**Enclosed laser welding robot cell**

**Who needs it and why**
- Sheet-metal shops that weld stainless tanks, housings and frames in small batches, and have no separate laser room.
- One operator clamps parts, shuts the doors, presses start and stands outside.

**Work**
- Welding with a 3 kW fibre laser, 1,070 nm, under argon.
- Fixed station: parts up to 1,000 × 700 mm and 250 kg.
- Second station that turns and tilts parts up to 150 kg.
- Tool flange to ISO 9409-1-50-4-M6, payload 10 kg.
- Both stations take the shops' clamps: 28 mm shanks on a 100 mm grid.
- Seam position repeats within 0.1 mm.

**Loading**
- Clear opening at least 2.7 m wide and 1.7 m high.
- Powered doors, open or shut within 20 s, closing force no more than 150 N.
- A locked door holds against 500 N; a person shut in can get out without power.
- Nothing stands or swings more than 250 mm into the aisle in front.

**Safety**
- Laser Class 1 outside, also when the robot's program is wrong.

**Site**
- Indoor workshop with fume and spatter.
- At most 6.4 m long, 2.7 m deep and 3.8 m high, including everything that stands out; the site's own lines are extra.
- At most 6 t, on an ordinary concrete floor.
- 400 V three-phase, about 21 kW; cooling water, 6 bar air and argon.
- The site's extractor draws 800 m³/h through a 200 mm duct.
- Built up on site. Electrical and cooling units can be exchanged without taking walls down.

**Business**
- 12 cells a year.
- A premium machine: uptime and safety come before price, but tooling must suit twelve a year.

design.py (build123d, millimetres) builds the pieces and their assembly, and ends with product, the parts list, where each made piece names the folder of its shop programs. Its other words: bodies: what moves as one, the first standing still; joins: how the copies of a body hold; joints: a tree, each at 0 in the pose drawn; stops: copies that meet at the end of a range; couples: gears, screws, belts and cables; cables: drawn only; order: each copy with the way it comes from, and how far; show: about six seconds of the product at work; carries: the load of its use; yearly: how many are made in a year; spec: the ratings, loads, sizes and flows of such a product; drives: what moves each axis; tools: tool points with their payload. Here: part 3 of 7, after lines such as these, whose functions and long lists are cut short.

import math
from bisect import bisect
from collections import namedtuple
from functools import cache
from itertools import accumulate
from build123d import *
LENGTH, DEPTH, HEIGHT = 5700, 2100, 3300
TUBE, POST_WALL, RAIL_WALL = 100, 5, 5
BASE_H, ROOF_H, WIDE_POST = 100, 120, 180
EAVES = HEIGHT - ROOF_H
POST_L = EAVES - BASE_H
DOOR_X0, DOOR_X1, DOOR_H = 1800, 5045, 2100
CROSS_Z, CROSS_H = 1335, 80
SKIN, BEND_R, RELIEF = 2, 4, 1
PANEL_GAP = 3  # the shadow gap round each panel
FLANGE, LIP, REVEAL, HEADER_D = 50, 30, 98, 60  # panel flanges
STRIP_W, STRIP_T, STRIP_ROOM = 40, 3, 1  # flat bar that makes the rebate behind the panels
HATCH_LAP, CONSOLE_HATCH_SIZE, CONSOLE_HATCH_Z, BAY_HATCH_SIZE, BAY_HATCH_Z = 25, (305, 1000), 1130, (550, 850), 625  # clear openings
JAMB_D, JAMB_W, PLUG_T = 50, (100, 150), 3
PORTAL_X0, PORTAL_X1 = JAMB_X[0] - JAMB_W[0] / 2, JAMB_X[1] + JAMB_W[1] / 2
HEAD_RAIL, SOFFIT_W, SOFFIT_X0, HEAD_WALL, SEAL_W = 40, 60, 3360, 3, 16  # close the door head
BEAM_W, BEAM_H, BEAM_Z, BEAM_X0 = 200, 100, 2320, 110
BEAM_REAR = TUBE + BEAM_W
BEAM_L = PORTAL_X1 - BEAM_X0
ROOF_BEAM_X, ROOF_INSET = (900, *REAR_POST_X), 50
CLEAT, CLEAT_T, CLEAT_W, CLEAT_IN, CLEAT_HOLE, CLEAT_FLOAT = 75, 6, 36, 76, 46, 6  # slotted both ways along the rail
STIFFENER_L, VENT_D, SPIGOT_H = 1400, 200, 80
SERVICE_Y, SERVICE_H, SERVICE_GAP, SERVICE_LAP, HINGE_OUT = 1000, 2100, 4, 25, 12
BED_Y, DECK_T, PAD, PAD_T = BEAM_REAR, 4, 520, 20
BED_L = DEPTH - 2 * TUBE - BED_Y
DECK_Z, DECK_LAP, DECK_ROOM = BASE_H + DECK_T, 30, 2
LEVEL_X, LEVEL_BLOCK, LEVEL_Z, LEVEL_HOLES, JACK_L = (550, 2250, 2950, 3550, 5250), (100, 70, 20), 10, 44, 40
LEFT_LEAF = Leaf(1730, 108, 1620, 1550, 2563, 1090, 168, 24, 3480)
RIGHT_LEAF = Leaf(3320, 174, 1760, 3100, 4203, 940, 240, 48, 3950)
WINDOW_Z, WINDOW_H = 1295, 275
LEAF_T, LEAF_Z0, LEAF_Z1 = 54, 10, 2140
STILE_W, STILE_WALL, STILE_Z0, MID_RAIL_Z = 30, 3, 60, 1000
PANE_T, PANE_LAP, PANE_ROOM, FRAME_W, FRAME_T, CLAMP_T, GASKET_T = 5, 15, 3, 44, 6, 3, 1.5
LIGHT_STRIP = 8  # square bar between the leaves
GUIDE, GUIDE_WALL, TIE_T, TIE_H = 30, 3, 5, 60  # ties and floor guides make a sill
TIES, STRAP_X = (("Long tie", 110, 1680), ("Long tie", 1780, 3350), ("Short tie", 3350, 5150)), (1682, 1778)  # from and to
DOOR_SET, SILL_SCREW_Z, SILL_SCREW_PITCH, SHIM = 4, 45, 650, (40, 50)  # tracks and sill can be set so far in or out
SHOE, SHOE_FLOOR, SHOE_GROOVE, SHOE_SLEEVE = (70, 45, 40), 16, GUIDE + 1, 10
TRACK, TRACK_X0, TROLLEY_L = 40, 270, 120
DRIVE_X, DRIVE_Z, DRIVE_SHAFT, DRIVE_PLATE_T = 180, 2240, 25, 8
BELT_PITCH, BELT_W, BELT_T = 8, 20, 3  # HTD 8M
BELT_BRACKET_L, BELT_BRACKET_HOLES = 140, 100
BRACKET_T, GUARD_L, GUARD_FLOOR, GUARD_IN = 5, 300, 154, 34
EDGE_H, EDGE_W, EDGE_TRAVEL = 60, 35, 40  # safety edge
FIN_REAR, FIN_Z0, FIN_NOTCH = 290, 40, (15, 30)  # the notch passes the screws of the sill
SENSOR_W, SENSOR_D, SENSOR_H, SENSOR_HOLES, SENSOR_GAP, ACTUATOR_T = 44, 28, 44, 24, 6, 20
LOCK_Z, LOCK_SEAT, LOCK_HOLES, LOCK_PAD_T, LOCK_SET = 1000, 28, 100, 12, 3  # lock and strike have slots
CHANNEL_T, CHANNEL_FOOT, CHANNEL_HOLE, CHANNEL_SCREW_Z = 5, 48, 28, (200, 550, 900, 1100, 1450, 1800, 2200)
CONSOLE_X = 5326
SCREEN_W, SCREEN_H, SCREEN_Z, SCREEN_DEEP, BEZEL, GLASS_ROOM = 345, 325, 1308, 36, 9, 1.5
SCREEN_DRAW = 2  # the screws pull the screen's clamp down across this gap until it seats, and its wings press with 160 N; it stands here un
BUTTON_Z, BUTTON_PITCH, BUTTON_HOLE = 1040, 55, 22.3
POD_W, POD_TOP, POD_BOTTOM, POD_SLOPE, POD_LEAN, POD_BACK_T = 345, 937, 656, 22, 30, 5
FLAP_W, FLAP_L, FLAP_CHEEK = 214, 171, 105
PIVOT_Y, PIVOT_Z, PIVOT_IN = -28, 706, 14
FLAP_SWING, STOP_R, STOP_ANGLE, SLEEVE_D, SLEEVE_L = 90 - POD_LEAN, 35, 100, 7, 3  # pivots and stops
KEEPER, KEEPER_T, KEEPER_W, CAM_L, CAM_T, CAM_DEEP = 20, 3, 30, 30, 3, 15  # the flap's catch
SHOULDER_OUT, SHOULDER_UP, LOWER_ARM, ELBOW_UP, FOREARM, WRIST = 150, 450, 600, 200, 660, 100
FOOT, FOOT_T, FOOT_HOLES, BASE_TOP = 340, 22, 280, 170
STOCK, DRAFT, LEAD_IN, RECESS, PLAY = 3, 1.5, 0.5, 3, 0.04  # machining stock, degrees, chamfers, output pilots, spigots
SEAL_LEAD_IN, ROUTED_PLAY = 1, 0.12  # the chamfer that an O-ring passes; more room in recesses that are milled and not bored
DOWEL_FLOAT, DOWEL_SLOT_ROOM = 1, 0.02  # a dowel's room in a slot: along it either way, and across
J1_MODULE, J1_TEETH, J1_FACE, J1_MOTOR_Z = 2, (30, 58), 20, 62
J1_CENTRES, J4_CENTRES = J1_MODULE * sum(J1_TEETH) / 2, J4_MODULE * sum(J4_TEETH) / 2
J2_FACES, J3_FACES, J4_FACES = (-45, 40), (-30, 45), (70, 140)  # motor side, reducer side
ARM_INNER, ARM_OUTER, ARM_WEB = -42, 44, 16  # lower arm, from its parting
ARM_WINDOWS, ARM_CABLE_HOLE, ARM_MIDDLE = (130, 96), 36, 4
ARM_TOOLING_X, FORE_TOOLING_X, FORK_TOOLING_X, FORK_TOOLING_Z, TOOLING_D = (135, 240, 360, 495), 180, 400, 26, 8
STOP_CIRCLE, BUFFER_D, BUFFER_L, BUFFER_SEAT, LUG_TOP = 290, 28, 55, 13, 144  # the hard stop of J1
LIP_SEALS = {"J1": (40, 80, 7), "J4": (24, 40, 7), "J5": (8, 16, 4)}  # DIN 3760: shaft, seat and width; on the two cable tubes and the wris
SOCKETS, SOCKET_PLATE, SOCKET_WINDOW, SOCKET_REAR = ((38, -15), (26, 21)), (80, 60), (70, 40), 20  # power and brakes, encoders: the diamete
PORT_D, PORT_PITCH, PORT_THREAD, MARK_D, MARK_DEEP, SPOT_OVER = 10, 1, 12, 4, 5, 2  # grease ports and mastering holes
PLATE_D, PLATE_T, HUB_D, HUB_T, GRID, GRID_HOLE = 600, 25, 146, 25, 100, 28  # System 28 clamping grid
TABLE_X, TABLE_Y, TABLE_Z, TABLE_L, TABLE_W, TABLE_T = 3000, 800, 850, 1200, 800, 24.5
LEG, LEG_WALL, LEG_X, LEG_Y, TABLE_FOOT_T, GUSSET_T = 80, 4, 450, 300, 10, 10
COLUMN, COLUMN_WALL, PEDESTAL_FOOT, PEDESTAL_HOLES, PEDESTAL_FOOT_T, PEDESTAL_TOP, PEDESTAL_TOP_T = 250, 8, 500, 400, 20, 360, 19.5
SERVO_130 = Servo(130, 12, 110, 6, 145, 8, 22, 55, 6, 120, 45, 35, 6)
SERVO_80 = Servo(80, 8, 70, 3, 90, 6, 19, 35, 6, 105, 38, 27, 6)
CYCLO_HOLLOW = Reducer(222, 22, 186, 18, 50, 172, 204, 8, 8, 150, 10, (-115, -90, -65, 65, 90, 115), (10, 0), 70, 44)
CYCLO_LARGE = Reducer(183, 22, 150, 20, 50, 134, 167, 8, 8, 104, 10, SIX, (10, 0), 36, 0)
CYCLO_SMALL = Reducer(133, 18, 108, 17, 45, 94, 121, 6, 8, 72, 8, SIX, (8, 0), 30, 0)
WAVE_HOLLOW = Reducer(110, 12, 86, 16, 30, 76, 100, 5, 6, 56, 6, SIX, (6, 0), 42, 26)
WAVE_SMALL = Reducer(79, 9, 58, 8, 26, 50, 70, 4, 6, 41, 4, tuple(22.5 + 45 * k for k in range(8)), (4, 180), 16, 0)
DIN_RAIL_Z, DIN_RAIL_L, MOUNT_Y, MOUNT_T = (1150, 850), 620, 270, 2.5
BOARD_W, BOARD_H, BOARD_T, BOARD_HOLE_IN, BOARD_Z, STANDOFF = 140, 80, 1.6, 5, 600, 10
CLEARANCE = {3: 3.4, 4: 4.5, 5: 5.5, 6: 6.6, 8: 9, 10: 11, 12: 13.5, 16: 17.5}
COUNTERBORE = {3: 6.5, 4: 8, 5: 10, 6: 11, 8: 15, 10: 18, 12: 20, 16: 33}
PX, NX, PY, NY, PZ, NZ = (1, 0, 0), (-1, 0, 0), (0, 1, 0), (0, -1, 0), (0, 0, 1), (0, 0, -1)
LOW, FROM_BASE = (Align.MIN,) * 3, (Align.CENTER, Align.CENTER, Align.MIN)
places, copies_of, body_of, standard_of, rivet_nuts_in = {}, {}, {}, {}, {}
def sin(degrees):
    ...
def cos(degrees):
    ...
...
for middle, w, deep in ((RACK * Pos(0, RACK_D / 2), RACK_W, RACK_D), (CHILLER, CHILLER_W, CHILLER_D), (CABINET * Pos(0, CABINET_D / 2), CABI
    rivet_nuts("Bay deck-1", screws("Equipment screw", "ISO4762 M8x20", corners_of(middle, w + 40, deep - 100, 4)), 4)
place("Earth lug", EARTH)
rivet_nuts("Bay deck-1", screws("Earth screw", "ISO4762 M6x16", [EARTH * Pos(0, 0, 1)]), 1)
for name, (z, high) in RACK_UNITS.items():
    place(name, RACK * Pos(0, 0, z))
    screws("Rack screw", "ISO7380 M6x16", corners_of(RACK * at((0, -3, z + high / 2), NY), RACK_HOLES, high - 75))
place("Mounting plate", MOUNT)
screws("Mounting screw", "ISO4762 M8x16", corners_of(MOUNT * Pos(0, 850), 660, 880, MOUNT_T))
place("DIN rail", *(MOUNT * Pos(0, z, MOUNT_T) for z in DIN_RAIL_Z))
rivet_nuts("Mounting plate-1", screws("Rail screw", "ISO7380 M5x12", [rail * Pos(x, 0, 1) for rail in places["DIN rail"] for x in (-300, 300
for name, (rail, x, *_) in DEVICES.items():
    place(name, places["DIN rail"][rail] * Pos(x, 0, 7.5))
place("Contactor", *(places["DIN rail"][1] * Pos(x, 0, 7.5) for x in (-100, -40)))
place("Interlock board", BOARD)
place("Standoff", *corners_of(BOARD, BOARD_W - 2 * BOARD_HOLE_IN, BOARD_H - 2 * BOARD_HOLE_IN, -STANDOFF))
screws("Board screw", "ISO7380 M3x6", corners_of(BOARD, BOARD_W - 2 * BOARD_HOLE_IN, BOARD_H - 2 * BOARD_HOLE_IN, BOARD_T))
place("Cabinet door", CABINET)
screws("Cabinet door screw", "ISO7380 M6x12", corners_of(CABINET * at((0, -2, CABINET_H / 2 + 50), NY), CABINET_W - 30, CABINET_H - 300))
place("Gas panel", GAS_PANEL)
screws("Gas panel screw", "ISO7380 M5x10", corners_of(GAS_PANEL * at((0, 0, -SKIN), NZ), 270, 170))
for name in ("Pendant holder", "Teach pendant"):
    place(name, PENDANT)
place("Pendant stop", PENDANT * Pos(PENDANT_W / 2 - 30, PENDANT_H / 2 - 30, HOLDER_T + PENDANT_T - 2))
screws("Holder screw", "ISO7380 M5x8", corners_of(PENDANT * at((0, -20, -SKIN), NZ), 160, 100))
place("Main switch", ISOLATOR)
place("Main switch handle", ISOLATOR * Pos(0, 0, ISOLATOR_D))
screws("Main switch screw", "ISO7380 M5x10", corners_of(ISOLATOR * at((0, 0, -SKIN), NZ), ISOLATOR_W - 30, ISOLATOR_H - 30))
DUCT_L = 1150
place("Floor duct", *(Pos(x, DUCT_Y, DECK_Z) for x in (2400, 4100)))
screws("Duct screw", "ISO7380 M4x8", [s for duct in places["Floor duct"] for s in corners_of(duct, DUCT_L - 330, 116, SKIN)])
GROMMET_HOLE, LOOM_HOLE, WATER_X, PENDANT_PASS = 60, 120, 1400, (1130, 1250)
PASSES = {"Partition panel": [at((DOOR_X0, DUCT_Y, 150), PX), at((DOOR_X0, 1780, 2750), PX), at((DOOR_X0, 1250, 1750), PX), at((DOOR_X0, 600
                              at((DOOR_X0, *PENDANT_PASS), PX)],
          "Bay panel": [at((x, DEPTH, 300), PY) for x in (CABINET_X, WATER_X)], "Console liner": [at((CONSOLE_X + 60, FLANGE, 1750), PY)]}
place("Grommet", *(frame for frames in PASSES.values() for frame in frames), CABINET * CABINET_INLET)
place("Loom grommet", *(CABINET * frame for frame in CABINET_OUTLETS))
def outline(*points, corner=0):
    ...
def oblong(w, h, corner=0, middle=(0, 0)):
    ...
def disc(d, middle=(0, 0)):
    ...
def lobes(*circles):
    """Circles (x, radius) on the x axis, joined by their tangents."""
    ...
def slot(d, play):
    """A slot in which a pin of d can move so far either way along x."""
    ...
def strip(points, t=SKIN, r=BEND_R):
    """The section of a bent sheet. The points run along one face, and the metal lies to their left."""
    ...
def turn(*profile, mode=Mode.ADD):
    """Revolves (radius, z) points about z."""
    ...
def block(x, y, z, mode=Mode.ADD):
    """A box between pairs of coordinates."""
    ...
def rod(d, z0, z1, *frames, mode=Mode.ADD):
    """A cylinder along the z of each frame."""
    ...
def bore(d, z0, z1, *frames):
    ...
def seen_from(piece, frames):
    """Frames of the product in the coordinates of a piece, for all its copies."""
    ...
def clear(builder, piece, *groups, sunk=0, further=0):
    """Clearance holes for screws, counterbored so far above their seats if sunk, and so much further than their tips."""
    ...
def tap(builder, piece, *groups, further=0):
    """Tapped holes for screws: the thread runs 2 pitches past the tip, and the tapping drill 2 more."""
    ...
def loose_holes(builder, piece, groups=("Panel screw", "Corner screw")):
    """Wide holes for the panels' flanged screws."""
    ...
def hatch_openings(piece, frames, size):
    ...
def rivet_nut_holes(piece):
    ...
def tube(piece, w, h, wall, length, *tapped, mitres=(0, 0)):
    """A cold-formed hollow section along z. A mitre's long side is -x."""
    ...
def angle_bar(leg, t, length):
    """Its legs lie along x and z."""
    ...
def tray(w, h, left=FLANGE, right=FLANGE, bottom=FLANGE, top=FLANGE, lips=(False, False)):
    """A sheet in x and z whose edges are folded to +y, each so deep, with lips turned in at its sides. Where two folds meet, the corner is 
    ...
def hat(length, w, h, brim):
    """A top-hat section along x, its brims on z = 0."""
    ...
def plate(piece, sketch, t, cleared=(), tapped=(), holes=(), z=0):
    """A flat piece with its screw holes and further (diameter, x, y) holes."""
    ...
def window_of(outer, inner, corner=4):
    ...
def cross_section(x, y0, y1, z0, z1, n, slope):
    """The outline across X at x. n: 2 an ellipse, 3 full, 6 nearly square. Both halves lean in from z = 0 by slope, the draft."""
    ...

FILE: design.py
def barrel_end(row, depth, about):
    """Rows that close an end over depth, as a barrel about "y" or "z"."""
    x, y0, y1, z0, z1, n = row
    y, rows = (y0 + y1) / 2, []
    for f in (0.12, 0.2, 0.3, 0.4, 0.5, 0.6, 0.7, 0.8, 0.87, 0.93, 0.97, 0.99, 1):
        fy, fz = (1, f) if about == "y" else (f, 1 - (1 - f) ** 4 * 1.3)
        rows.append((x + depth * (1 - math.sqrt(1 - f * f)), y + (y0 - y) * fy, y + (y1 - y) * fy, z0 * fz, z1 * fz, n))
    return rows


def even_rows(rows):
    """Rows at even steps, on curves that pass through the given ones and never overshoot them."""
    steps = [math.hypot(b[0] - a[0], max(abs(v - u) for u, v in zip(a[1:5], b[1:5]))) for a, b in zip(rows, rows[1:])]
    rates = [[(v - u) / h for u, v in zip(a, b)] for a, b, h in zip(rows, rows[1:], steps)]
    slopes = [rates[0], *([2 * p * q / (p + q) if p * q > 0 else 0 for p, q in zip(a, b)] for a, b in zip(rates, rates[1:])), rates[-1]]
    out, count = [], min(max(round(sum(steps) / 15), 14), 40)
    for i in range(count):
        s, k = i * sum(steps) / (count - 1), 0
        while k < len(steps) - 1 and s > steps[k]:
            s, k = s - steps[k], k + 1
        t, h = s / steps[k], steps[k]
        out.append([(1 + 2 * t) * (1 - t) ** 2 * a + t * (1 - t) ** 2 * h * p + t * t * (3 - 2 * t) * b + t * t * (t - 1) * h * q for a, b, p, q in zip(rows[k], rows[k + 1], slopes[k], slopes[k + 1])])
    return out

def lofted(rows, wall=0, start=None, end=None, plane=Plane.XY):
    """A smooth body along X through rows (x, y0, y1, z0, z1, n), parted at z = 0. With wall: the room inside it."""
    rows = [(x, y0 + wall, y1 - wall, z0 + wall, z1 - wall, n) for x, y0, y1, z0, z1, n in rows]
    if start:
        rows = barrel_end((rows[0][0] + wall, *rows[0][1:]), start[0] - wall, start[1]) + rows[1:]
    if end:
        rows = rows[:-1] + barrel_end((rows[-1][0] - wall, *rows[-1][1:]), wall - end[0], end[1])[::-1]
    rows = even_rows(rows)
    near = [(rows[max(k - 1, 0)], rows[min(k + 1, len(rows) - 1)]) for k in range(len(rows))]
    steep = [min(math.hypot(1, max(abs(b[1] - a[1]), abs(b[2] - a[2])) / (b[0] - a[0])), 4) for a, b in near]
    return Solid.make_loft([plane * cross_section(*row, math.tan(math.radians(DRAFT)) * s) for row, s in zip(rows, steep)])


def drafted(sketch, low, high, plane=Plane.XY, edge=0, draft=DRAFT):
    """A body that tapers both ways from the parting plane, its outer edges rounded."""
    with BuildPart() as part:
        for amount in (high, low):
            if amount:
                extrude(sketch, amount, taper=draft)
        if edge:
            levels = part.edges().group_by(Axis.Z)
            fillet(levels[0] * bool(low) + levels[-1] * bool(high), edge)
    return plane * part.part


# A machined seat: the way that it faces, the middle of its floor, its diameter, its depth; whether it fits; a second middle if it is oblong.
Seat = namedtuple("Seat", "way at d deep fit to", defaults=(False, None))


def lead_in(seat):
    return SEAL_LEAD_IN if seat.deep > WAVE_SMALL.spigot else LEAD_IN


def seat_shape(seat):
    r, edge = seat.d / 2, lead_in(seat)
    with BuildPart() as part:
        if seat.to:
            extrude(lobes((0, r), ((Vector(seat.to) - Vector(seat.at)).length, r)), seat.deep)
        elif seat.fit:
            turn((0, 0), (r, 0), (r, seat.deep - edge), (r + edge, seat.deep), (0, seat.deep))
        else:
            rod(seat.d, 0, seat.deep)
    return at(seat.at, seat.way, seat.to and tuple(Vector(seat.to) - Vector(seat.at))) * part.part


def machine(seats):
    add([seat_shape(seat) for seat in seats], mode=Mode.SUBTRACT)


def spigot_seat(way, face, d, deep, face_d):
    """A faced boss with a pilot bore in it."""
    return [Seat(way, face, face_d, 12), Seat(way, tuple(Vector(face) - Vector(way) * deep), d, deep, True)]


def dowel_depth(gear):
    return gear.dowel[0] * 0.6 + 1.5


def dowel_hole(piece, axis):
    """For the dowel in a reducer's output face."""
    gear, frame = DRIVES[axis].reducer, DRIVES[axis].frame
    bore(gear.dowel[0], 0, dowel_depth(gear), *seen_from(piece, circle_of(frame, gear.out_pcd, gear.dowel[1:], gear.top)))


def dowel_slot(way, mouth, run, d, deep):
    """A dowel's slot. It runs toward the fit that centres the piece, so that the dowel only clocks it."""
    near, far = (tuple(Vector(mouth) + Vector(run) * side * DOWEL_FLOAT - Vector(way) * deep) for side in (-1, 1))
    return Seat(way, near, d + DOWEL_SLOT_ROOM, deep, to=far)


def radial_holes(piece):
    """Its grease ports, tapped M10 x 1, and its mastering holes."""
    own = places[piece][0].inverse()
    for mouth, length in ports_in.get(piece, []):
        bore(PORT_D - PORT_PITCH, -length, 0, own * mouth)
        bore(PORT_D, -PORT_THREAD, SPOT_OVER, own * mouth)
    for mouth in marks_in[piece]:
        bore(MARK_D, -MARK_DEEP, SPOT_OVER, own * mouth)
        with Locations(own * mouth * Pos(0, 0, -MARK_DEEP - 0.3 * MARK_D)):
            Cone(0, MARK_D / 2, 0.3 * MARK_D, align=FROM_BASE, mode=Mode.SUBTRACT)


# ================================================================ base, bed and frame
def make_left_base_rail():
    return tube("Left base rail", TUBE, BASE_H, RAIL_WALL, DOOR_X0, mitres=(1, 0))


def make_right_base_rail():
    return tube("Right base rail", TUBE, BASE_H, RAIL_WALL, LENGTH - DOOR_X1, mitres=(0, 1))


def make_rear_base_rail():
    return tube("Rear base rail", TUBE, BASE_H, RAIL_WALL, LENGTH, mitres=(1, 1))


def make_end_base_rail():
    return tube("End base rail", TUBE, BASE_H, RAIL_WALL, DEPTH, mitres=(1, 1))


def make_rail_plug():
    return plate("Rail plug", oblong(TUBE - 2 * RAIL_WALL, BASE_H - 2 * RAIL_WALL, RAIL_WALL), PLUG_T, holes=[(6, 0, -30)], z=1)


def make_bed_beam():
    return tube("Bed beam", TUBE, BASE_H, RAIL_WALL, LENGTH - 2 * TUBE)


def make_bed_tube():
    return tube("Bed tube", TUBE, BASE_H, RAIL_WALL, BED_L)


def make_table_bed_tube():
    return tube("Table bed tube", TUBE, BASE_H, RAIL_WALL, BED_L)


def make_bed_pad():
    return plate("Bed pad", oblong(PAD, PAD, 20), PAD_T, tapped=["Pedestal bolt"])


def make_levelling_block():
    return plate("Levelling block", oblong(*LEVEL_BLOCK[:2]), LEVEL_BLOCK[2], tapped=["Jack screw"], holes=[(20, LEVEL_HOLES / 2, 0)])


def deck(piece):
    """A floor sheet that laps the rails, with notches for posts and cleats, windows for the pads and slots over the levelling blocks"""
    posts = [frame for name in ("Corner post", "Wall post", "Bay post", "Door post", "Partition post") for frame in places[name]]
    half, cleat_half = HALF + DECK_ROOM, CLEAT_W / 2 + DECK_ROOM
    with BuildPart() as part:
        block((0, DECKS[piece][1] - DECKS[piece][0]), (0, DECK_Y1 - DECK_Y0), (0, DECK_T))
        for pad in seen_from(piece, places["Bed pad"]):
            extrude(pad * oblong(PAD + 24, PAD + 24, 10), DECK_T, dir=PZ, mode=Mode.SUBTRACT)
        for frames, cut in ((posts, oblong(2 * half, 2 * half)), ([cleat for cleat in places["Cleat"] if cleat.position.Z < DECK_Z], oblong(2 * (CLEAT + DECK_ROOM), 2 * cleat_half)),
                            ([pad * Pos(0, 0, BASE_H - LEVEL_Z) for pad in LEVEL_BLOCKS], oblong(LEVEL_HOLES + 36, 36, 17))):
            for frame in seen_from(piece, frames):
                extrude(frame * cut, DECK_T, dir=PZ, mode=Mode.SUBTRACT)
        clear(part, piece, "Table bolt")
        tap(part, piece, "Duct screw")
        rivet_nut_holes(piece)
    return part.part


def make_bay_deck():
    return deck("Bay deck")


def make_middle_deck():
    return deck("Middle deck")


def make_right_deck():
    return deck("Right deck")


def floor_angle(reach, length):
    """A bent plate that lies on the floor, from the bed outward"""
    with BuildPart() as part:
        extrude(Plane.XZ.offset(-length / 2) * strip([(0, TIE_H), (0, 0), (reach, 0)], TIE_T, TIE_T), length, dir=NY)
    return part.part


def tie(leaf, piece, x0, x1):
    """It runs out under the floor guides, and leaves no gap for light between them and the floor"""
    with BuildPart() as part:
        add(floor_angle(BED_Y - DOOR_SET - leaf.y - 4, x1 - x0))
        clear(part, piece, "Sill screw")
    return part.part


def make_long_tie():
    return tie(LEFT_LEAF, *TIES[0])


def make_short_tie():
    return tie(RIGHT_LEAF, *TIES[-1])


def make_rail_strap():  # it reaches under the rail's round corner
    corner = 2 * RAIL_WALL
    return floor_angle(BED_Y - TUBE + corner - math.sqrt(corner ** 2 - (corner - TIE_T) ** 2), STRAP_X[1] - STRAP_X[0])


def make_sill_shim():  # the middle one of a set from 1 to 8 thick; it is slipped over the slackened screw
    with BuildPart() as part:
        extrude(oblong(*SHIM, 3), DOOR_SET)
        extrude(Rot(Z=-90) * lobes((0, CLEARANCE[8] / 2), (SHIM[1], CLEARANCE[8] / 2)), DOOR_SET, dir=PZ, mode=Mode.SUBTRACT)
    return part.part


def floor_guide(side):
    """Stands on the ties and runs between a leaf's skins, so that no light passes under the leaf"""
    return tube(f"{side} floor guide", GUIDE, GUIDE, GUIDE_WALL, LEAVES[side].x + LEAVES[side].width - TUBE - 14)


def make_left_floor_guide():
    return floor_guide("Left")


def make_right_floor_guide():
    return floor_guide("Right")


def make_cleat():
    with BuildPart() as part:
        extrude(Plane.XZ.offset(-CLEAT_W / 2) * strip([(0, CLEAT), (0, 0), (CLEAT, 0)], CLEAT_T, CLEAT_T), CLEAT_W, dir=NY)
        extrude(Pos(CLEAT_HOLE, 0) * slot(CLEARANCE[12], CLEAT_FLOAT), CLEAT_T, dir=PZ, mode=Mode.SUBTRACT)
    return part.part


def make_wide_post():
    return tube("Wide post", WIDE_POST, TUBE, POST_WALL, POST_L)


def post(piece, *tapped):
    return tube(piece, TUBE, TUBE, POST_WALL, POST_L, *tapped)


def make_corner_post():
    return post("Corner post")


def make_wall_post():
    return post("Wall post")


def make_bay_post():
    return post("Bay post")


def make_door_post():
    return post("Door post", "Escape box screw")


def make_partition_post():
    return post("Partition post", "Pocket screw")


def make_left_jamb():
    return tube("Left jamb", JAMB_W[0], JAMB_D, POST_WALL, POST_L, "Panel screw")


def make_right_jamb():
    return tube("Right jamb", JAMB_W[1], JAMB_D, POST_WALL, POST_L, "Panel screw")


def make_door_beam():
    return tube("Door beam", BEAM_W, BEAM_H, RAIL_WALL, BEAM_L, "Drive cover screw", "Switch screw")


def make_head_rail():
    return tube("Head rail", HEAD_RAIL, HEAD_RAIL, HEAD_WALL, DOOR_X1 - DOOR_X0 + 2 * SKIN)


def make_soffit_rail():  # fills the slot in front of the right leaf
    return tube("Soffit rail", SOFFIT_W, HEAD_RAIL, HEAD_WALL, RIGHT_LEAF.x + RIGHT_LEAF.width + EDGE_H - SOFFIT_X0)


def make_soffit_cap():  # closes the soffit's end and laps the top of the left leaf
    high = HEAD_RAIL + 10
    with BuildPart() as part:
        extrude(Plane.XZ * strip([(0, 0), (0, high), (-35, high)], HEAD_WALL), LEFT_LEAF.y + LEAF_T + 2 - TUBE, dir=PY)
    return part.part


def make_cross_rail():
    return tube("Cross rail", TUBE, CROSS_H, POST_WALL, DEPTH - 2 * TUBE, "Escape box screw")


def make_lintel():
    return tube("Lintel", TUBE, CROSS_H, POST_WALL, SERVICE_Y - TUBE)


def make_long_roof_rail():
    return tube("Long roof rail", TUBE, ROOF_H, RAIL_WALL, LENGTH, mitres=(1, 1))


def make_end_roof_rail():
    return tube("End roof rail", TUBE, ROOF_H, RAIL_WALL, DEPTH, "Roof screw", mitres=(1, 1))


def make_roof_beam():
    return tube("Roof beam", TUBE, ROOF_H, RAIL_WALL, DEPTH - 2 * TUBE, "Roof screw", "Light screw", "Balancer screw", "Sensor screw", "Beacon screw", "Pocket screw")


# ================================================================ panels
def rebate_strip(piece):
    """Flat bar along z"""
    with BuildPart() as part:
        Box(STRIP_W, STRIP_T, strip_lengths[piece], align=FROM_BASE)
        loose_holes(part, piece, ["Panel screw"])
        clear(part, piece, "Corner screw")
    return part.part


def make_post_strip():
    return rebate_strip("Post strip")


def make_lower_post_strip():
    return rebate_strip("Lower post strip")


def make_upper_post_strip():
    return rebate_strip("Upper post strip")


def make_transom_strip():
    return rebate_strip("Transom strip")


def make_header_strip():
    return rebate_strip("Header strip")


def make_pocket_strip():
    return rebate_strip("Pocket strip")


def make_left_rail_strip():
    return rebate_strip("Left rail strip")


def make_header_rail_strip():
    return rebate_strip("Header rail strip")


def make_console_rail_strip():
    return rebate_strip("Console rail strip")


def make_end_rail_strip():
    return rebate_strip("End rail strip")


def make_rear_rail_strip():
    return rebate_strip("Rear rail strip")


def make_bay_rail_strip():
    return rebate_strip("Bay rail strip")


def make_side_rail_strip():
    return rebate_strip("Side rail strip")

def panel(piece, *cleared, ends=True):
    """The corner reliefs lie in front of the rebate and the liner. They are welded shut and dressed before coating; the beads are left out"""
    opening = PANELS[piece][0]
    left, right, bottom, top = sheet_of(piece, opening)
    deep = opening.deep - SKIN * (piece in LINERS)
    with BuildPart() as part:
        add(tray(right - left, top - bottom, *(deep if side else REVEAL for side in opening.sides), deep * ends, deep * ends, [bool(side) for side in opening.sides]))
        for x, side in zip((0, right - left - SKIN), opening.sides):
            if not side:  # the reveal is notched round the head rail
                block((x, x + SKIN), (HEADER_D - PANEL_GAP, REVEAL), (DOOR_H - PANEL_GAP - bottom, DOOR_H + HEAD_RAIL + STRIP_ROOM - bottom), Mode.SUBTRACT)
        loose_holes(part, piece)
        rivet_nut_holes(piece)
        clear(part, piece, *cleared)
        if piece in PASSES:
            bore(GROMMET_HOLE, -SKIN, 0, *seen_from(piece, PASSES[piece]))
    return part.part


def make_left_panel():
    return panel("Left panel")


def make_header_panel():
    return panel("Header panel")


def make_console_panel():
    with BuildPart() as part:
        add(panel("Console panel", "Pod screw"))
        screen, window = seen_from("Console panel", [SCREEN, at((CONSOLE_X, 0, 785), NY)])
        extrude(screen * oblong(SCREEN_W - 22, SCREEN_H - 22, 2), SKIN, dir=PY, mode=Mode.SUBTRACT)
        extrude(window * oblong(FLAP_W + 6, 190, 5), SKIN, dir=PY, mode=Mode.SUBTRACT)  # behind the pod
        bore(BUTTON_HOLE, -SKIN, 0, *seen_from("Console panel", BUTTONS[:6]))
    return part.part


def make_lower_end_panel():
    return panel("Lower end panel")


def make_upper_end_panel():
    return panel("Upper end panel")


def make_rear_panel():
    return panel("Rear panel")


def make_bay_panel():
    return panel("Bay panel", "Main switch screw")


def make_side_panel():
    return panel("Side panel")


def make_transom_panel():
    return panel("Transom panel")


def make_partition_panel():
    with BuildPart() as part:
        add(panel("Partition panel", "Gas panel screw", "Holder screw", ends=False))
        bore(BUTTON_HOLE, -SKIN, 0, *seen_from("Partition panel", BUTTONS[6:]))
        hatch_openings("Partition panel", BAY_HATCHES, BAY_HATCH_SIZE)
    return part.part


def liner(panel_name):
    """The second skin of the welding room: a flat sheet as large as its tray, but narrower beside a reveal, where it only laps the jamb"""
    piece, opening = LINERS[panel_name], PANELS[panel_name][0]
    left, right, bottom, top = sheet_of(panel_name, opening)
    with BuildPart() as part:
        block((0, right - (left if opening.sides[0] else PORTAL_X1 - LINER_LAP)), (0, SKIN), (0, top - bottom))
        loose_holes(part, piece)
        if piece in PASSES:
            bore(GROMMET_HOLE, -SKIN, 0, *seen_from(piece, PASSES[piece]))
    return part.part


def make_header_liner():
    return liner("Header panel")


def make_console_liner():
    with BuildPart() as part:
        add(liner("Console panel"))
        hatch_openings("Console liner", [CONSOLE_HATCH], CONSOLE_HATCH_SIZE)
        rivet_nut_holes("Console liner")
    return part.part


def hatch(piece, size, *holes):
    """A flat cover that laps its opening all round"""
    return plate(piece, oblong(*(clear_size + 2 * HATCH_LAP for clear_size in size), 5), SKIN, ["Hatch screw"], holes=holes)


def make_console_hatch():
    return hatch("Console hatch", CONSOLE_HATCH_SIZE)


def make_bay_hatch():
    return hatch("Bay hatch", BAY_HATCH_SIZE, (VENT_D, 0, 0))


def make_lower_end_liner():
    return liner("Lower end panel")


def make_upper_end_liner():
    return liner("Upper end panel")


def make_rear_liner():
    return liner("Rear panel")


def make_pocket_sheet():  # laps the partition's post and roof beam
    w, h = BED_Y + 80 - TUBE, EAVES + 50 - BEAM_Z - BEAM_H
    return plate("Pocket sheet", oblong(w, h, 3, (w / 2, h / 2)), SKIN, ["Pocket screw"])


def make_stiffener():
    return hat(STIFFENER_L, 70, 30, 22)


def roof_sheet(piece, *holes):
    """Laps the rails and beams by 50"""
    bay = ROOF_SHEETS.index(piece)
    return plate(piece, oblong(ROOF_EDGES[bay + 1] - ROOF_EDGES[bay] - 1, DEPTH - 2 * ROOF_INSET, 3), SKIN, ["Roof screw"], holes=holes)


def make_roof_sheet():
    return roof_sheet("Roof sheet")


def make_vent_roof_sheet():
    return roof_sheet("Vent roof sheet", (VENT_D, 0, 0))


def make_fume_roof_sheet():
    return roof_sheet("Fume roof sheet", (VENT_D - 10, 0, 0))


def make_light_maze():
    return hat(620, 300, 70, 25)


def make_fume_spigot():
    with BuildPart() as part:
        rod(VENT_D, 0, SPIGOT_H)
        bore(VENT_D - 2 * SKIN, 0, SPIGOT_H)
    return part.part


def make_floor_duct():
    with BuildPart() as part:
        add(hat(DUCT_L, 90, 80, 25))
        clear(part, "Floor duct", "Duct screw")
    return part.part


def make_service_door():
    lap = 2 * (SERVICE_GAP + SERVICE_LAP)
    return plate("Service door", oblong(SERVICE_W + lap, SERVICE_LEAF_H + lap, 5), SKIN, ["Handle screw"])


def make_service_door_tray():
    with BuildPart() as part:
        add(tray(SERVICE_W, SERVICE_LEAF_H))
        clear(part, "Service door tray", "Service strike screw")
    return part.part


# ================================================================ sliding doors
def leaf_skin(side):
    leaf = LEAVES[side]
    with BuildPart() as part:
        add(tray(leaf.width, LEAF_Z1 - LEAF_Z0, LEAF_T, LEAF_T, 0, 0))
        notch = BEND_R + SKIN + RELIEF
        for x in (0, leaf.width - notch):  # the floor guide passes under the folds
            block((x, x + notch), (0, LEAF_T), (0, GUIDE), Mode.SUBTRACT)
        extrude(at((leaf.window_x - leaf.x, 0, WINDOW_Z - LEAF_Z0), PY) * oblong(leaf.window_w, WINDOW_H, 3), SKIN, dir=PY, mode=Mode.SUBTRACT)
        clear(part, f"{side} leaf skin", "Fin screw")
    return part.part


def leaf_liner(side):
    leaf, margin = LEAVES[side], 2 * FRAME_W + 10
    with BuildPart() as part:
        block((0, leaf.width - 2 * SKIN), (0, SKIN), (0, LEAF_Z1 - LEAF_Z0))
        extrude(at((leaf.window_x - leaf.x - SKIN, 0, WINDOW_Z - LEAF_Z0), PY) * oblong(leaf.window_w + margin, WINDOW_H + margin, 8), SKIN, dir=PY, mode=Mode.SUBTRACT)
        clear(part, f"{side} leaf liner", "Handle screw", further=SKIN)
    return part.part


def leaf_rail(side, which):
    length = LEAVES[side].width - 2 * SKIN - 2 * STILE_W
    return tube(f"{side} {which} rail", LEAF_T - 2 * SKIN, STILE_W, STILE_WALL, length)


def around(side, margin):
    return LEAVES[side].window_w + 2 * margin, WINDOW_H + 2 * margin


def window_frame(side):
    return plate(f"{side} window frame", window_of(around(side, FRAME_W), around(side, PANE_LAP + PANE_ROOM)), FRAME_T, tapped=["Window screw"])


def window_clamp(side):
    return plate(f"{side} window clamp", window_of(around(side, FRAME_W), around(side, 0)), CLAMP_T, ["Window screw"])


def window_gasket(side):  # squeezed from 1.5 to 1
    return plate(f"{side} window gasket", window_of(around(side, PANE_LAP), around(side, 0)), GASKET_T)


def window_pane(side):
    return plate(f"{side} window", oblong(*around(side, PANE_LAP), 4), PANE_T)


def belt_bracket(side):
    leaf = LEAVES[side]
    high, out = DRIVE_Z - pulley_radius(leaf.teeth) - BELT_T - LEAF_Z1 - BRACKET_T, leaf.belt_y - leaf.y - LEAF_T / 2 + 21
    with BuildPart() as part:
        extrude(Plane.YZ.offset(-BELT_BRACKET_L / 2) * strip([(-25, 0), (3, 0), (3, high), (out, high)], BRACKET_T, BRACKET_T), BELT_BRACKET_L, dir=PX)
        clear(part, f"{side} belt bracket", "Belt bracket screw")
        tap(part, f"{side} belt bracket", "Belt clamp screw")
    return part.part


def make_left_leaf_skin():
    return leaf_skin("Left")


def make_right_leaf_skin():
    return leaf_skin("Right")


def make_left_leaf_liner():
    return leaf_liner("Left")


def make_right_leaf_liner():
    return leaf_liner("Right")


def make_stile():
    return tube("Stile", STILE_W, LEAF_T - 2 * SKIN, STILE_WALL, LEAF_Z1 - STILE_Z0)


def make_left_bottom_rail():
    return leaf_rail("Left", "bottom")


def make_left_middle_rail():
    return leaf_rail("Left", "middle")


def make_left_top_rail():
    return leaf_rail("Left", "top")


def make_right_bottom_rail():
    return leaf_rail("Right", "bottom")


def make_right_middle_rail():
    return leaf_rail("Right", "middle")


def make_right_top_rail():
    return leaf_rail("Right", "top")


def make_left_window_frame():
    return window_frame("Left")


def make_right_window_frame():
    return window_frame("Right")


def make_left_window_clamp():
    return window_clamp("Left")


def make_right_window_clamp():
    return window_clamp("Right")


def make_left_window_gasket():
    return window_gasket("Left")


def make_right_window_gasket():
    return window_gasket("Right")


def make_left_belt_bracket():
    return belt_bracket("Left")


def make_right_belt_bracket():
    return belt_bracket("Right")


def make_light_strip():
    return plate("Light strip", oblong(LIGHT_STRIP, LIGHT_STRIP), LEAF_Z1 - LEAF_Z0)


def make_pocket_fin():
    w, h = FIN_REAR - LEFT_LEAF.y - 4, LEAF_Z1 - FIN_Z0
    x, z = w - FIN_NOTCH[0], FIN_NOTCH[1]
    return plate("Pocket fin", outline((0, 0), (x, 0), (x, z), (w, z), (w, h), (0, h), corner=3), SKIN, ["Fin screw"])


def make_lock_pad():
    return plate("Lock pad", oblong(30, LOCK_HOLES + 30, 3), LOCK_PAD_T, tapped=["Lock screw", "Strike screw"])


def make_switch_bracket():
    back = ACTUATOR_T / 2 + BRACKET_T
    with BuildPart() as part:
        extrude(Plane.YZ.offset(-SENSOR_W / 2) * strip([(-25, 0), (back, 0), (back, ACTUATOR_TOP)], BRACKET_T, BRACKET_T), SENSOR_W, dir=PX)
        clear(part, "Switch bracket", "Switch bracket screw")
        tap(part, "Switch bracket", "Actuator screw")
    return part.part

def make_guide_shoe():
    with BuildPart() as part:
        Box(*SHOE, align=FROM_BASE)
        block((-SHOE[0] / 2, SHOE[0] / 2), (-SHOE_GROOVE / 2, SHOE_GROOVE / 2), (SHOE_FLOOR, SHOE[2]), Mode.SUBTRACT)
        bore(SHOE_SLEEVE + 0.2, 0, SHOE_FLOOR, *seen_from("Guide shoe", places["Shoe sleeve"]))
    return part.part


def make_drive_plate():
    return plate("Drive plate", oblong(160, 240, 10, (-15, 55)), DRIVE_PLATE_T, ["Drive plate screw", "Gearmotor screw"], holes=[(70.4, 0, 0)])


def make_idler_bracket():  # its slot tensions the belt
    with BuildPart() as part:
        extrude(Plane.XZ.offset(-45) * strip([(0, 135), (0, 0), (42, 0)], BRACKET_T, BRACKET_T), 90, dir=NY)
        with BuildSketch(Plane.YZ):
            with Locations((0, BEAM_Z - DRIVE_Z)):
                SlotOverall(40, 13)
        extrude(amount=BRACKET_T, mode=Mode.SUBTRACT)
        clear(part, "Idler bracket", "Idler screw")
        tap(part, "Idler bracket", "Guard screw")
    return part.part


def make_idler_guard():  # a trough under the idler that keeps fingers from its nips
    out = BRACKET_T + SKIN
    with BuildPart() as part:
        extrude(Plane.XZ.offset(-GUARD_L / 2) * strip([(out, 105), (out, GUARD_FLOOR), (-GUARD_IN, GUARD_FLOOR), (-GUARD_IN, TRACK + 5)]), GUARD_L, dir=NY)
        clear(part, "Idler guard", "Guard screw")
    return part.part


def make_drive_cover():  # shuts off the light over the leaves
    with BuildPart() as part:
        extrude(Plane.YZ * strip([(CHANNEL_Y + CHANNEL_T + 2 - BEAM_REAR, -280), (SKIN, -280), (SKIN, 85)]), COVER_L, dir=PX)
        clear(part, "Drive cover", "Drive cover screw")
    return part.part


def make_closing_channel():
    deep = CHANNEL_Y - TUBE
    with BuildPart() as part:
        extrude(strip([(LOCK_X + 3 - CHANNEL_X, deep), (0, deep), (0, 0), (CHANNEL_FOOT, 0)], CHANNEL_T, CHANNEL_T), BEAM_Z - 15, dir=PZ)
        clear(part, "Closing channel", "Channel screw")
        tap(part, "Closing channel", "Lock screw")
    return part.part


# ================================================================ console
def pod_line():
    """y and z of the pod's outside: top at the wall, nose, chin, bottom at the wall."""
    y, z = POD_FACE.position.Y, POD_FACE.position.Z
    slope, lean = sin(POD_SLOPE) / cos(POD_SLOPE), sin(POD_LEAN) / cos(POD_LEAN)
    nose = (y - (POD_TOP - z) * lean) / (1 + slope * lean)
    return [(0, POD_TOP), (nose, POD_TOP + nose * slope), (y + (z - POD_BOTTOM) * lean, POD_BOTTOM), (0, POD_BOTTOM)]


def make_pod_shell():
    face, desk, lock = seen_from("Pod shell", [POD_FACE, KEYBOARD, FLAP_LOCK])
    with BuildPart() as part:
        extrude(Plane.YZ.offset(SKIN - POD_W / 2) * strip([(-cos(POD_SLOPE), POD_TOP - sin(POD_SLOPE)), *pod_line()[1:]]), POD_W - 2 * SKIN, dir=PX)
        extrude(face * oblong(FLAP_W + 2, FLAP_L + 15, 1, (0, (FLAP_L - 13) / 2)), -SKIN, mode=Mode.SUBTRACT)
        bore(12.2, -SKIN, 0, lock)
        bore(20, -SKIN, 0, desk)  # for the keyboard's lead
        rivet_nut_holes("Pod shell")
    return part.part


def make_pod_side():
    with BuildPart() as part:
        with BuildSketch() as side:
            Polygon(*pod_line(), align=None)
            fillet(side.vertices().sort_by(Axis.X)[:2], BEND_R + SKIN)
        extrude(amount=SKIN, dir=PZ)
    return part.part


def make_pod_back():
    with BuildSketch() as sketch:
        with Locations((0, (POD_TOP + POD_BOTTOM) / 2 - 1)):
            RectangleRounded(POD_W - 2 * SKIN, POD_TOP - POD_BOTTOM - 8, 2)
        with Locations((0, 785)):
            RectangleRounded(FLAP_W + 1, 190, 2, mode=Mode.SUBTRACT)
    return plate("Pod back", sketch.sketch, POD_BACK_T, tapped=["Pod screw"])


def make_pod_ear():
    root = -PIVOT_Y - POD_BACK_T
    return plate("Pod ear", outline((root, -8), (root, 46), (-8, 46), (-8, -8), corner=1.5), POD_BACK_T, tapped=["Flap screw"])


def make_mouse_flap():
    apex = (-PIVOT_IN * cos(POD_LEAN) - FLAP_CHEEK * sin(POD_LEAN), -PIVOT_IN * sin(POD_LEAN) + FLAP_CHEEK * cos(POD_LEAN))
    with BuildPart() as part:
        extrude(Plane.XZ.offset(-20) * strip([(-FLAP_W / 2, 100), (-FLAP_W / 2, -PIVOT_IN), (FLAP_W / 2, -PIVOT_IN), (FLAP_W / 2, 100)]), FLAP_L + 20, dir=NY)
        with BuildSketch(Plane.YZ) as cheek:
            Polygon((10, -PIVOT_IN - 1), (10, 0), (16, 44), (-8, 50), apex, (-FLAP_L, -2), (-FLAP_L, -PIVOT_IN - 1), align=None)
            fillet(cheek.vertices().filter_by(lambda v: v.Y > 40), 4)
            Circle(SLEEVE_D / 2 + 0.1, mode=Mode.SUBTRACT)
            SlotArc(Edge.make_circle(STOP_R, start_angle=180 - STOP_ANGLE, end_angle=180 - STOP_ANGLE + FLAP_SWING), SLEEVE_D + 0.2, mode=Mode.SUBTRACT)
        extrude(amount=FLAP_W, both=True, mode=Mode.INTERSECT)
    return part.part


def make_flap_keeper():
    return angle_bar(KEEPER, KEEPER_T, KEEPER_W)


def make_screen_clamp():
    half, leg = SCREEN_H / 2 - 1, SCREEN_DEEP + SCREEN_DRAW
    with BuildPart() as part:
        extrude(Plane.YZ.offset(-65) * strip([(-half, leg), (-half, 0), (half, 0), (half, leg)]), 130, dir=PX)
        clear(part, "Screen clamp", "Screen screw")
    return part.part


def make_mounting_plate():
    holes = [(4.2, p.position.X, p.position.Y) for p in seen_from("Mounting plate", places["Standoff"])]
    return plate("Mounting plate", oblong(700, 920, 5, (0, 850)), MOUNT_T, ["Mounting screw"], holes=holes)


def make_interlock_board():
    holes = [(3.2, p.position.X, p.position.Y) for p in seen_from("Interlock board", places["Board screw"])]
    return plate("Interlock board", oblong(BOARD_W, BOARD_H), BOARD_T, holes=holes)


# ================================================================ pedestals and table
def make_pedestal_foot():
    return plate("Pedestal foot", oblong(PEDESTAL_FOOT, PEDESTAL_FOOT, 30), PEDESTAL_FOOT_T, ["Pedestal bolt"], holes=[(120, 0, 0)])


def make_pedestal_column():
    return tube("Pedestal column", COLUMN, COLUMN, COLUMN_WALL, COLUMN_L)


def make_gusset():
    return plate("Gusset", outline((15, 0), (110, 0), (110, 15), (15, 260), (0, 260), (0, 15)), GUSSET_T)


def pedestal_blank(t):
    return plate("Pedestal top", oblong(PEDESTAL_TOP, PEDESTAL_TOP, 30), t, z=-PEDESTAL_TOP_T)


def make_pedestal_top():
    with BuildPart() as part:
        add(pedestal_blank(PEDESTAL_TOP_T))
        tap(part, "Pedestal top", "Stand bolt")
        bore(10, -12, 0, *(Pos(x, y) for x, y in DOWELS))
        with Locations(*((x, y, -15) for x, y in DOWELS)):
            Cone(0, 5, 3, align=FROM_BASE, mode=Mode.SUBTRACT)
    return part.part


# System 28: bores of 28 on a 100 grid
TABLE_GRID = [Vector(GRID * i, GRID * (j + 0.5)) for i in range(-5, 6) for j in range(-4, 4)]  # all lie clear of legs and aprons
PLATE_GRID = [p for p in (Vector(GRID * (i + 0.5), GRID * (j + 0.5)) for i in range(-3, 3) for j in range(-3, 3)) if HUB_D / 2 + GRID_HOLE / 2 < p.length < PLATE_D / 2 - 40]


def table_blank(t, under=0):
    """under: what the bores lack before they are finished."""
    with BuildPart() as part:
        extrude(oblong(TABLE_L, TABLE_W, 10), t)
        bore(GRID_HOLE - under, 0, t, *map(Pos, TABLE_GRID))
    return part.part


def make_table_top():
    with BuildPart() as part:
        add(table_blank(TABLE_T))
        tooling_holes("Table top")
    return part.part


def make_table_leg():
    return tube("Table leg", LEG, LEG, LEG_WALL, TABLE_Z - TABLE_T - LEG_Z)


def make_long_apron():
    return tube("Long apron", LEG / 2, LEG, LEG_WALL, 2 * LEG_X - LEG)


def make_short_apron():
    return tube("Short apron", LEG / 2, LEG, LEG_WALL, 2 * LEG_Y - LEG)


def make_table_foot():
    return plate("Table foot", oblong(110, 180, 10), TABLE_FOOT_T, ["Table bolt"], holes=[(20, 0, 0)])


# ================================================================ castings of arm and positioner
# Each casting is its outside less its cores, which run on past it as their prints; then its seats are machined.
SIDE = Plane.XZ  # a sketch in x and z, pulled along y; its normal is -y
UPRIGHT = Plane((0, 0, 0), x_dir=PZ, z_dir=PY)  # rows that rise along z, pulled along y


def casting(outside, cores):
    with BuildPart() as part:
        add(outside)
        for core in cores:
            add(core, mode=Mode.SUBTRACT)
    return part.part


def pin_core(d, low, high, plane):
    return drafted(disc(d), low, high, plane)


# Tooling holes, by which the large pieces are screwed to the machine's table: (mouth, way, depth)
FOOT_TOOLING = [((x, y, 32), NZ, 40) for x in (-155, 155) for y in (-72, 72)]
BASE_TOOLING = [(tuple(p.position), NZ, 44) for p in circle_of(Pos(), CYCLO_HOLLOW.case_pcd, evenly(4, 22.5), BASE_TOP + STOCK)]  # between the reducer's screws, outside its O-ring
TOOLING = {"Arm base": [*FOOT_TOOLING, *BASE_TOOLING],
           "Turret": [((x, y, 44), NZ, 54) for x in (-84, 84) for y in (-84, 84)],
           "Lower arm": [((x, ARM_MIDDLE, 40), NZ, 80) for x in ARM_TOOLING_X],
           "Forearm": [((FORE_TOOLING_X, 47, 0), NY, 104), *(((FORK_TOOLING_X, -59, side * FORK_TOOLING_Z), NY, 22) for side in (-1, 1))],
           "Tilt stand": [*FOOT_TOOLING, *(((x, 155, z), NY, 56) for x, z in ((-70, 48), (-30, 42), (30, 42), (70, 48)))],
           "Swing arm": [*(((x, y, -94), NZ, 76) for x in (-26, 26) for y in (100, 220)), *(((x, -9, z), PY, 42) for x, z in ((-76, 0), (0, 76), (76, 0)))],
           "Table top": [((x, y, TABLE_T), NZ, TABLE_T) for x in (-550, 550) for y in (-300, 300)],
           "Work plate": [((x, y, PLATE_T), NZ, PLATE_T) for x in (-100, 100) for y in (-100, 100)]}


def tooling_holes(piece):
    for mouth, way, depth in TOOLING[piece]:
        bore(TOOLING_D, 0, depth, at(mouth, way))


def seal_seat(axis, way):
    return Seat(way, SEAL_FLOORS[axis], *LIP_SEALS[axis][1:], True)


WINDOW_ENDS = [(-105, side * (SOCKET_WINDOW[0] - SOCKET_WINDOW[1]) / 2, SOCKET_AT[2]) for side in (-1, 1)]  # the backs of both sockets lie in this window
FOOT_SEATS = [Seat(NZ, (0, 0, 0), 490, 14), *(Seat(PZ, tuple(p.position), COUNTERBORE[16], 14) for p in corners_of(Pos(), FOOT_HOLES, FOOT_HOLES, FOOT_T))]
FOOT_DOWEL_SLOT = dowel_slot(NZ, (*DOWELS[1], 0), PX, 10, 12)  # one dowel stands in a reamed hole, the other in this slot, which points at it

BASE_SEATS = [*FOOT_SEATS, *spigot_seat(PZ, (0, 0, BASE_TOP), CYCLO_HOLLOW.pilot, CYCLO_HOLLOW.spigot + 1, FOOT), seal_seat("J1", PZ),
              Seat(PZ, (STOP_CIRCLE / 2, 0, LUG_TOP), BUFFER_D + 2, 6), Seat(NX, SOCKET_AT, 98, 12), Seat(NX, WINDOW_ENDS[0], SOCKET_WINDOW[1], 52, to=WINDOW_ENDS[1])]


@cache
def base_mould():
    with BuildPart() as outside:
        add(drafted(oblong(FOOT, FOOT, 40), 0, FOOT_T + 2 * STOCK, Plane.XY.offset(-STOCK), 4))
        turn((0, 20), (140, 20), (122, 135), (120, BASE_TOP + STOCK), (0, BASE_TOP + STOCK))
        fillet(outside.edges().filter_by(GeomType.CIRCLE).filter_by(lambda e: 135 < e.radius < 140), 8)
        add(drafted(oblong(62, 116, 12, (-132, 0)), 0, 116, Plane.XY.offset(20), 6))
        add(drafted(oblong(60, 46, 14, (STOP_CIRCLE / 2 - 7, 0)), 0, LUG_TOP + STOCK - 20, Plane.XY.offset(20), 2))  # the lug of the hard stop
    with BuildPart() as core:
        turn((0, -33), (129, -33), (130, -STOCK), (112, 122), (108, 133), (98, 138), (34, 138), (32, BASE_TOP + 28), (0, BASE_TOP + 28))
    return outside.part, [core.part]


def make_arm_base():
    with BuildPart() as part:
        add(casting(*base_mould()))
        tooling_holes("Arm base")
        machine([*BASE_SEATS, FOOT_DOWEL_SLOT])
        clear(part, "Arm base", "Stand bolt")
        tap(part, "Arm base", "J1 case screw", "Socket screw", "Buffer screw")
        radial_holes("Arm base")
        bore(10, 0, 12, Pos(*DOWELS[0]))
    return part.part


def barrel_seats(way, middle, faces, gear, servo, face_d):
    """A reducer's seat on one side of a barrel and its motor's on the other."""
    back, front = (tuple(Vector(middle) + Vector(way) * face) for face in faces)
    return [*spigot_seat(way, front, gear.pilot, gear.spigot + 1, face_d[1]), *spigot_seat(tuple(-v for v in way), back, servo.pilot, servo.spigot + 1, face_d[0])]


def output_seat(way, top, gear, face_d, room=0):
    """The recess in a link for a reducer's output; top is the output's face."""
    return spigot_seat(way, tuple(Vector(top) + Vector(way) * RECESS), gear.out + room, RECESS, face_d)


PILLAR = [(25, 22, 122, -38, 38, 5), (70, 36, 140, -38, 38, 5), (130, 50, 200, -37, 37, 5), (200, 58, 240, -36, 36, 5)]
TURRET_SEATS = [*output_seat(NZ, (0, 0, 0), CYCLO_HOLLOW, 360), Seat(NZ, (0, 0, 33), 126, 33), Seat(NZ, (-STOP_CIRCLE / 2, 0, BUFFER_SEAT), BUFFER_D + 2, 6),
                *spigot_seat(PZ, (-J1_CENTRES, 0, J1_MOTOR_Z), SERVO_130.pilot, SERVO_130.spigot + 1, 182), Seat(PZ, (-J1_CENTRES, 0, 4), 70, 52),
                *spigot_seat(PZ, (0, 0, J1_MOTOR_Z), 40, 30, 48), *barrel_seats(PY, (SHOULDER[0], 0, SHOULDER[1]), J2_FACES, CYCLO_LARGE, SERVO_130, (220, 220))]
J1_DOWEL_SLOT = dowel_slot(NZ, (CYCLO_HOLLOW.out_pcd / 2, 0, 0), PX, CYCLO_HOLLOW.dowel[0], dowel_depth(CYCLO_HOLLOW))


@cache
def turret_mould():
    with BuildPart() as outside:
        rod(256, -20, 60)
        add(drafted(oblong(300, 52, middle=(0, 17)), -135, 135, SIDE), mode=Mode.INTERSECT)
        add(drafted(oblong(196, 56, 8, (-70, 39)), -70, 70, SIDE, 5))
        add(lofted(PILLAR, plane=UPRIGHT))
        add(drafted(disc(210, SHOULDER), -J2_FACES[1] - STOCK, STOCK - J2_FACES[0], SIDE, 6))
        for side in (-1, 1):
            add(at((98, side * 12, 88), (0, side, 0)) * Solid.make_cone(20, 27, 40), mode=Mode.SUBTRACT)
    with BuildPart() as gear_room:
        turn((0, -40), (54, -40), (58, -9), (57, 24), (51, 29), (16, 29), (16, 92), (0, 96))
    return outside.part, [gear_room.part, pin_core(102, -75, 80, SIDE.shift_origin((SHOULDER[0], 0, SHOULDER[1])))]


def make_turret():
    with BuildPart() as part:
        add(casting(*turret_mould()))
        tooling_holes("Turret")
        machine([*TURRET_SEATS, J1_DOWEL_SLOT])
        clear(part, "Turret", "J1 output screw", sunk=35)
        tap(part, "Turret", "J1 motor screw", "J2 case screw", "J2 motor screw", "Buffer screw")
        radial_holes("Turret")
    return part.part


LOWER_ROWS = [(-100, -100, 100, -40, 40, 4), (30, -98, 98, -40, 40, 4), (170, -70, 78, -38, 38, 3.5), (310, -56, 68, -36, 36, 3.2),
              (450, -58, 66, -36, 36, 3.5), (570, -78, 78, -38, 38, 4), (682, -82, 82, -38, 38, 4)]
LOWER_ENDS, LOWER_WALL = dict(start=(100, "z"), end=(82, "z")), 10
LOWER_JOINTS = tuple(zip((0, LOWER_ARM), (CYCLO_LARGE, CYCLO_SMALL), ARM_WINDOWS))
LOWER_SEATS = [seat for x, gear, window in LOWER_JOINTS for seat in (
    *output_seat(NZ, (x, 0, ARM_INNER), gear, gear.out + 36, ROUTED_PLAY), Seat(PZ, (x, 0, ARM_OUTER), window + 44, 12), Seat(PZ, (x, 0, ARM_INNER + ARM_WEB), window - 4, 8))]


@cache
def lower_arm_mould():
    with BuildPart() as outside:
        add(lofted(LOWER_ROWS, **LOWER_ENDS))
        for x, gear, window in LOWER_JOINTS:
            add(drafted(disc(gear.out + 28, (x, 0)), ARM_INNER - RECESS - STOCK, 0, edge=2))
            add(drafted(disc(window + 38, (x, 0)), 0, ARM_OUTER + STOCK, edge=2))
    with BuildPart() as core:
        add(lofted(LOWER_ROWS, LOWER_WALL, **LOWER_ENDS))
        for x, gear, window in LOWER_JOINTS:
            for z, way, d in ((ARM_INNER + ARM_WEB + STOCK, NZ, window + 2), (ARM_OUTER - 20, PZ, window + 32)):
                add(at((x, 0, z), way) * Solid.make_cone(d / 2, d / 2 + 12, 24), mode=Mode.SUBTRACT)
            add(drafted(disc(window + 2, (x, 0)), 0, ARM_OUTER + 30))
    return outside.part, [core.part]


def make_lower_arm():
    with BuildPart() as part:
        add(casting(*lower_arm_mould()))
        tooling_holes("Lower arm")
        machine(LOWER_SEATS)
        clear(part, "Lower arm", "J2 output screw", "J3 output screw")
        tap(part, "Lower arm", "Shoulder cover screw", "Elbow cover screw")
        dowel_hole("Lower arm", "J2")
        dowel_hole("Lower arm", "J3")
        radial_holes("Lower arm")
    return part.part


NECK = [(20, -58, 68, -27, 27, 4), (70, -20, 98, -27, 27, 4), (110, 34, 124, -27, 27, 4), (142, 73, 136, -28, 28, 4), (175, 77, 134, -30, 30, 4)]
GEAR_CASE = ((0, 64), (J4_CENTRES, 46))
J4_AXIS, J4_MOTOR_AXIS = (lambda x: (x, 0, ELBOW_UP)), (lambda x: (x, 0, ELBOW_UP + J4_CENTRES))
ELBOW_SEATS = [*barrel_seats(PY, (0, 0, 0), J3_FACES, CYCLO_SMALL, SERVO_80, (164, 164)),
               *(Seat(way, J4_AXIS(x), 136, 16, to=J4_MOTOR_AXIS(x)) for way, x in zip((NX, PX), J4_FACES)),
               Seat(PX, J4_AXIS(J4_FACES[1] - WAVE_HOLLOW.spigot - 1), WAVE_HOLLOW.pilot, WAVE_HOLLOW.spigot + 1, True),
               Seat(NX, J4_AXIS(100), 82, 30), Seat(NX, J4_MOTOR_AXIS(100), 56, 30)]


@cache
def elbow_mould():
    with BuildPart() as outside:
        extrude(at(J4_AXIS(50), PX, PZ) * lobes(*GEAR_CASE), 110)
        add(drafted(oblong(J4_FACES[1] - J4_FACES[0] + 9, 300, middle=(sum(J4_FACES) / 2, ELBOW_UP)), -70, 70, SIDE), mode=Mode.INTERSECT)
        add(lofted(NECK, plane=UPRIGHT))
        add(drafted(disc(156), -J3_FACES[1] - STOCK, STOCK - J3_FACES[0], SIDE, 6))
    with BuildPart() as gear_room:
        turn((0, 36), (33, 40), (36, 66), (35, 92), (30, 96), (25, 96), (25, 170), (0, 174))
    return outside.part, [at(J4_AXIS(0), PX) * gear_room.part, pin_core(62, -75, 60, SIDE)]


def make_elbow_housing():
    with BuildPart() as part:
        add(casting(*elbow_mould()))
        machine(ELBOW_SEATS)
        tap(part, "Elbow housing", "J3 case screw", "J3 motor screw", "J4 case screw", "Gear cover screw")
        bore(PINS["Cover dowel"][0], -1.5, 5, *seen_from("Elbow housing", places["Cover dowel"]))
        radial_holes("Elbow housing")
    return part.part


FORE_ROWS = [(-7, -52, 52, -52, 52, 2), (30, -52, 52, -52, 52, 2), (110, -47, 45, -46, 46, 2.3), (200, -57, 45, -46, 46, 3),
             (280, -79, 49, -48, 48, 6), (400, -79, 49, -47, 47, 7), (FORE_L + 47, -79, 49, -47, 47, 7)]
FORE_ROOM = [(12, -41, 41, -41, 41, 2), (110, -40, 38, -39, 39, 2.3), (200, -49, 37, -39, 39, 3), (280, -63, 36, -40, 40, 4), (368, -63, 36, -39, 39, 4)]
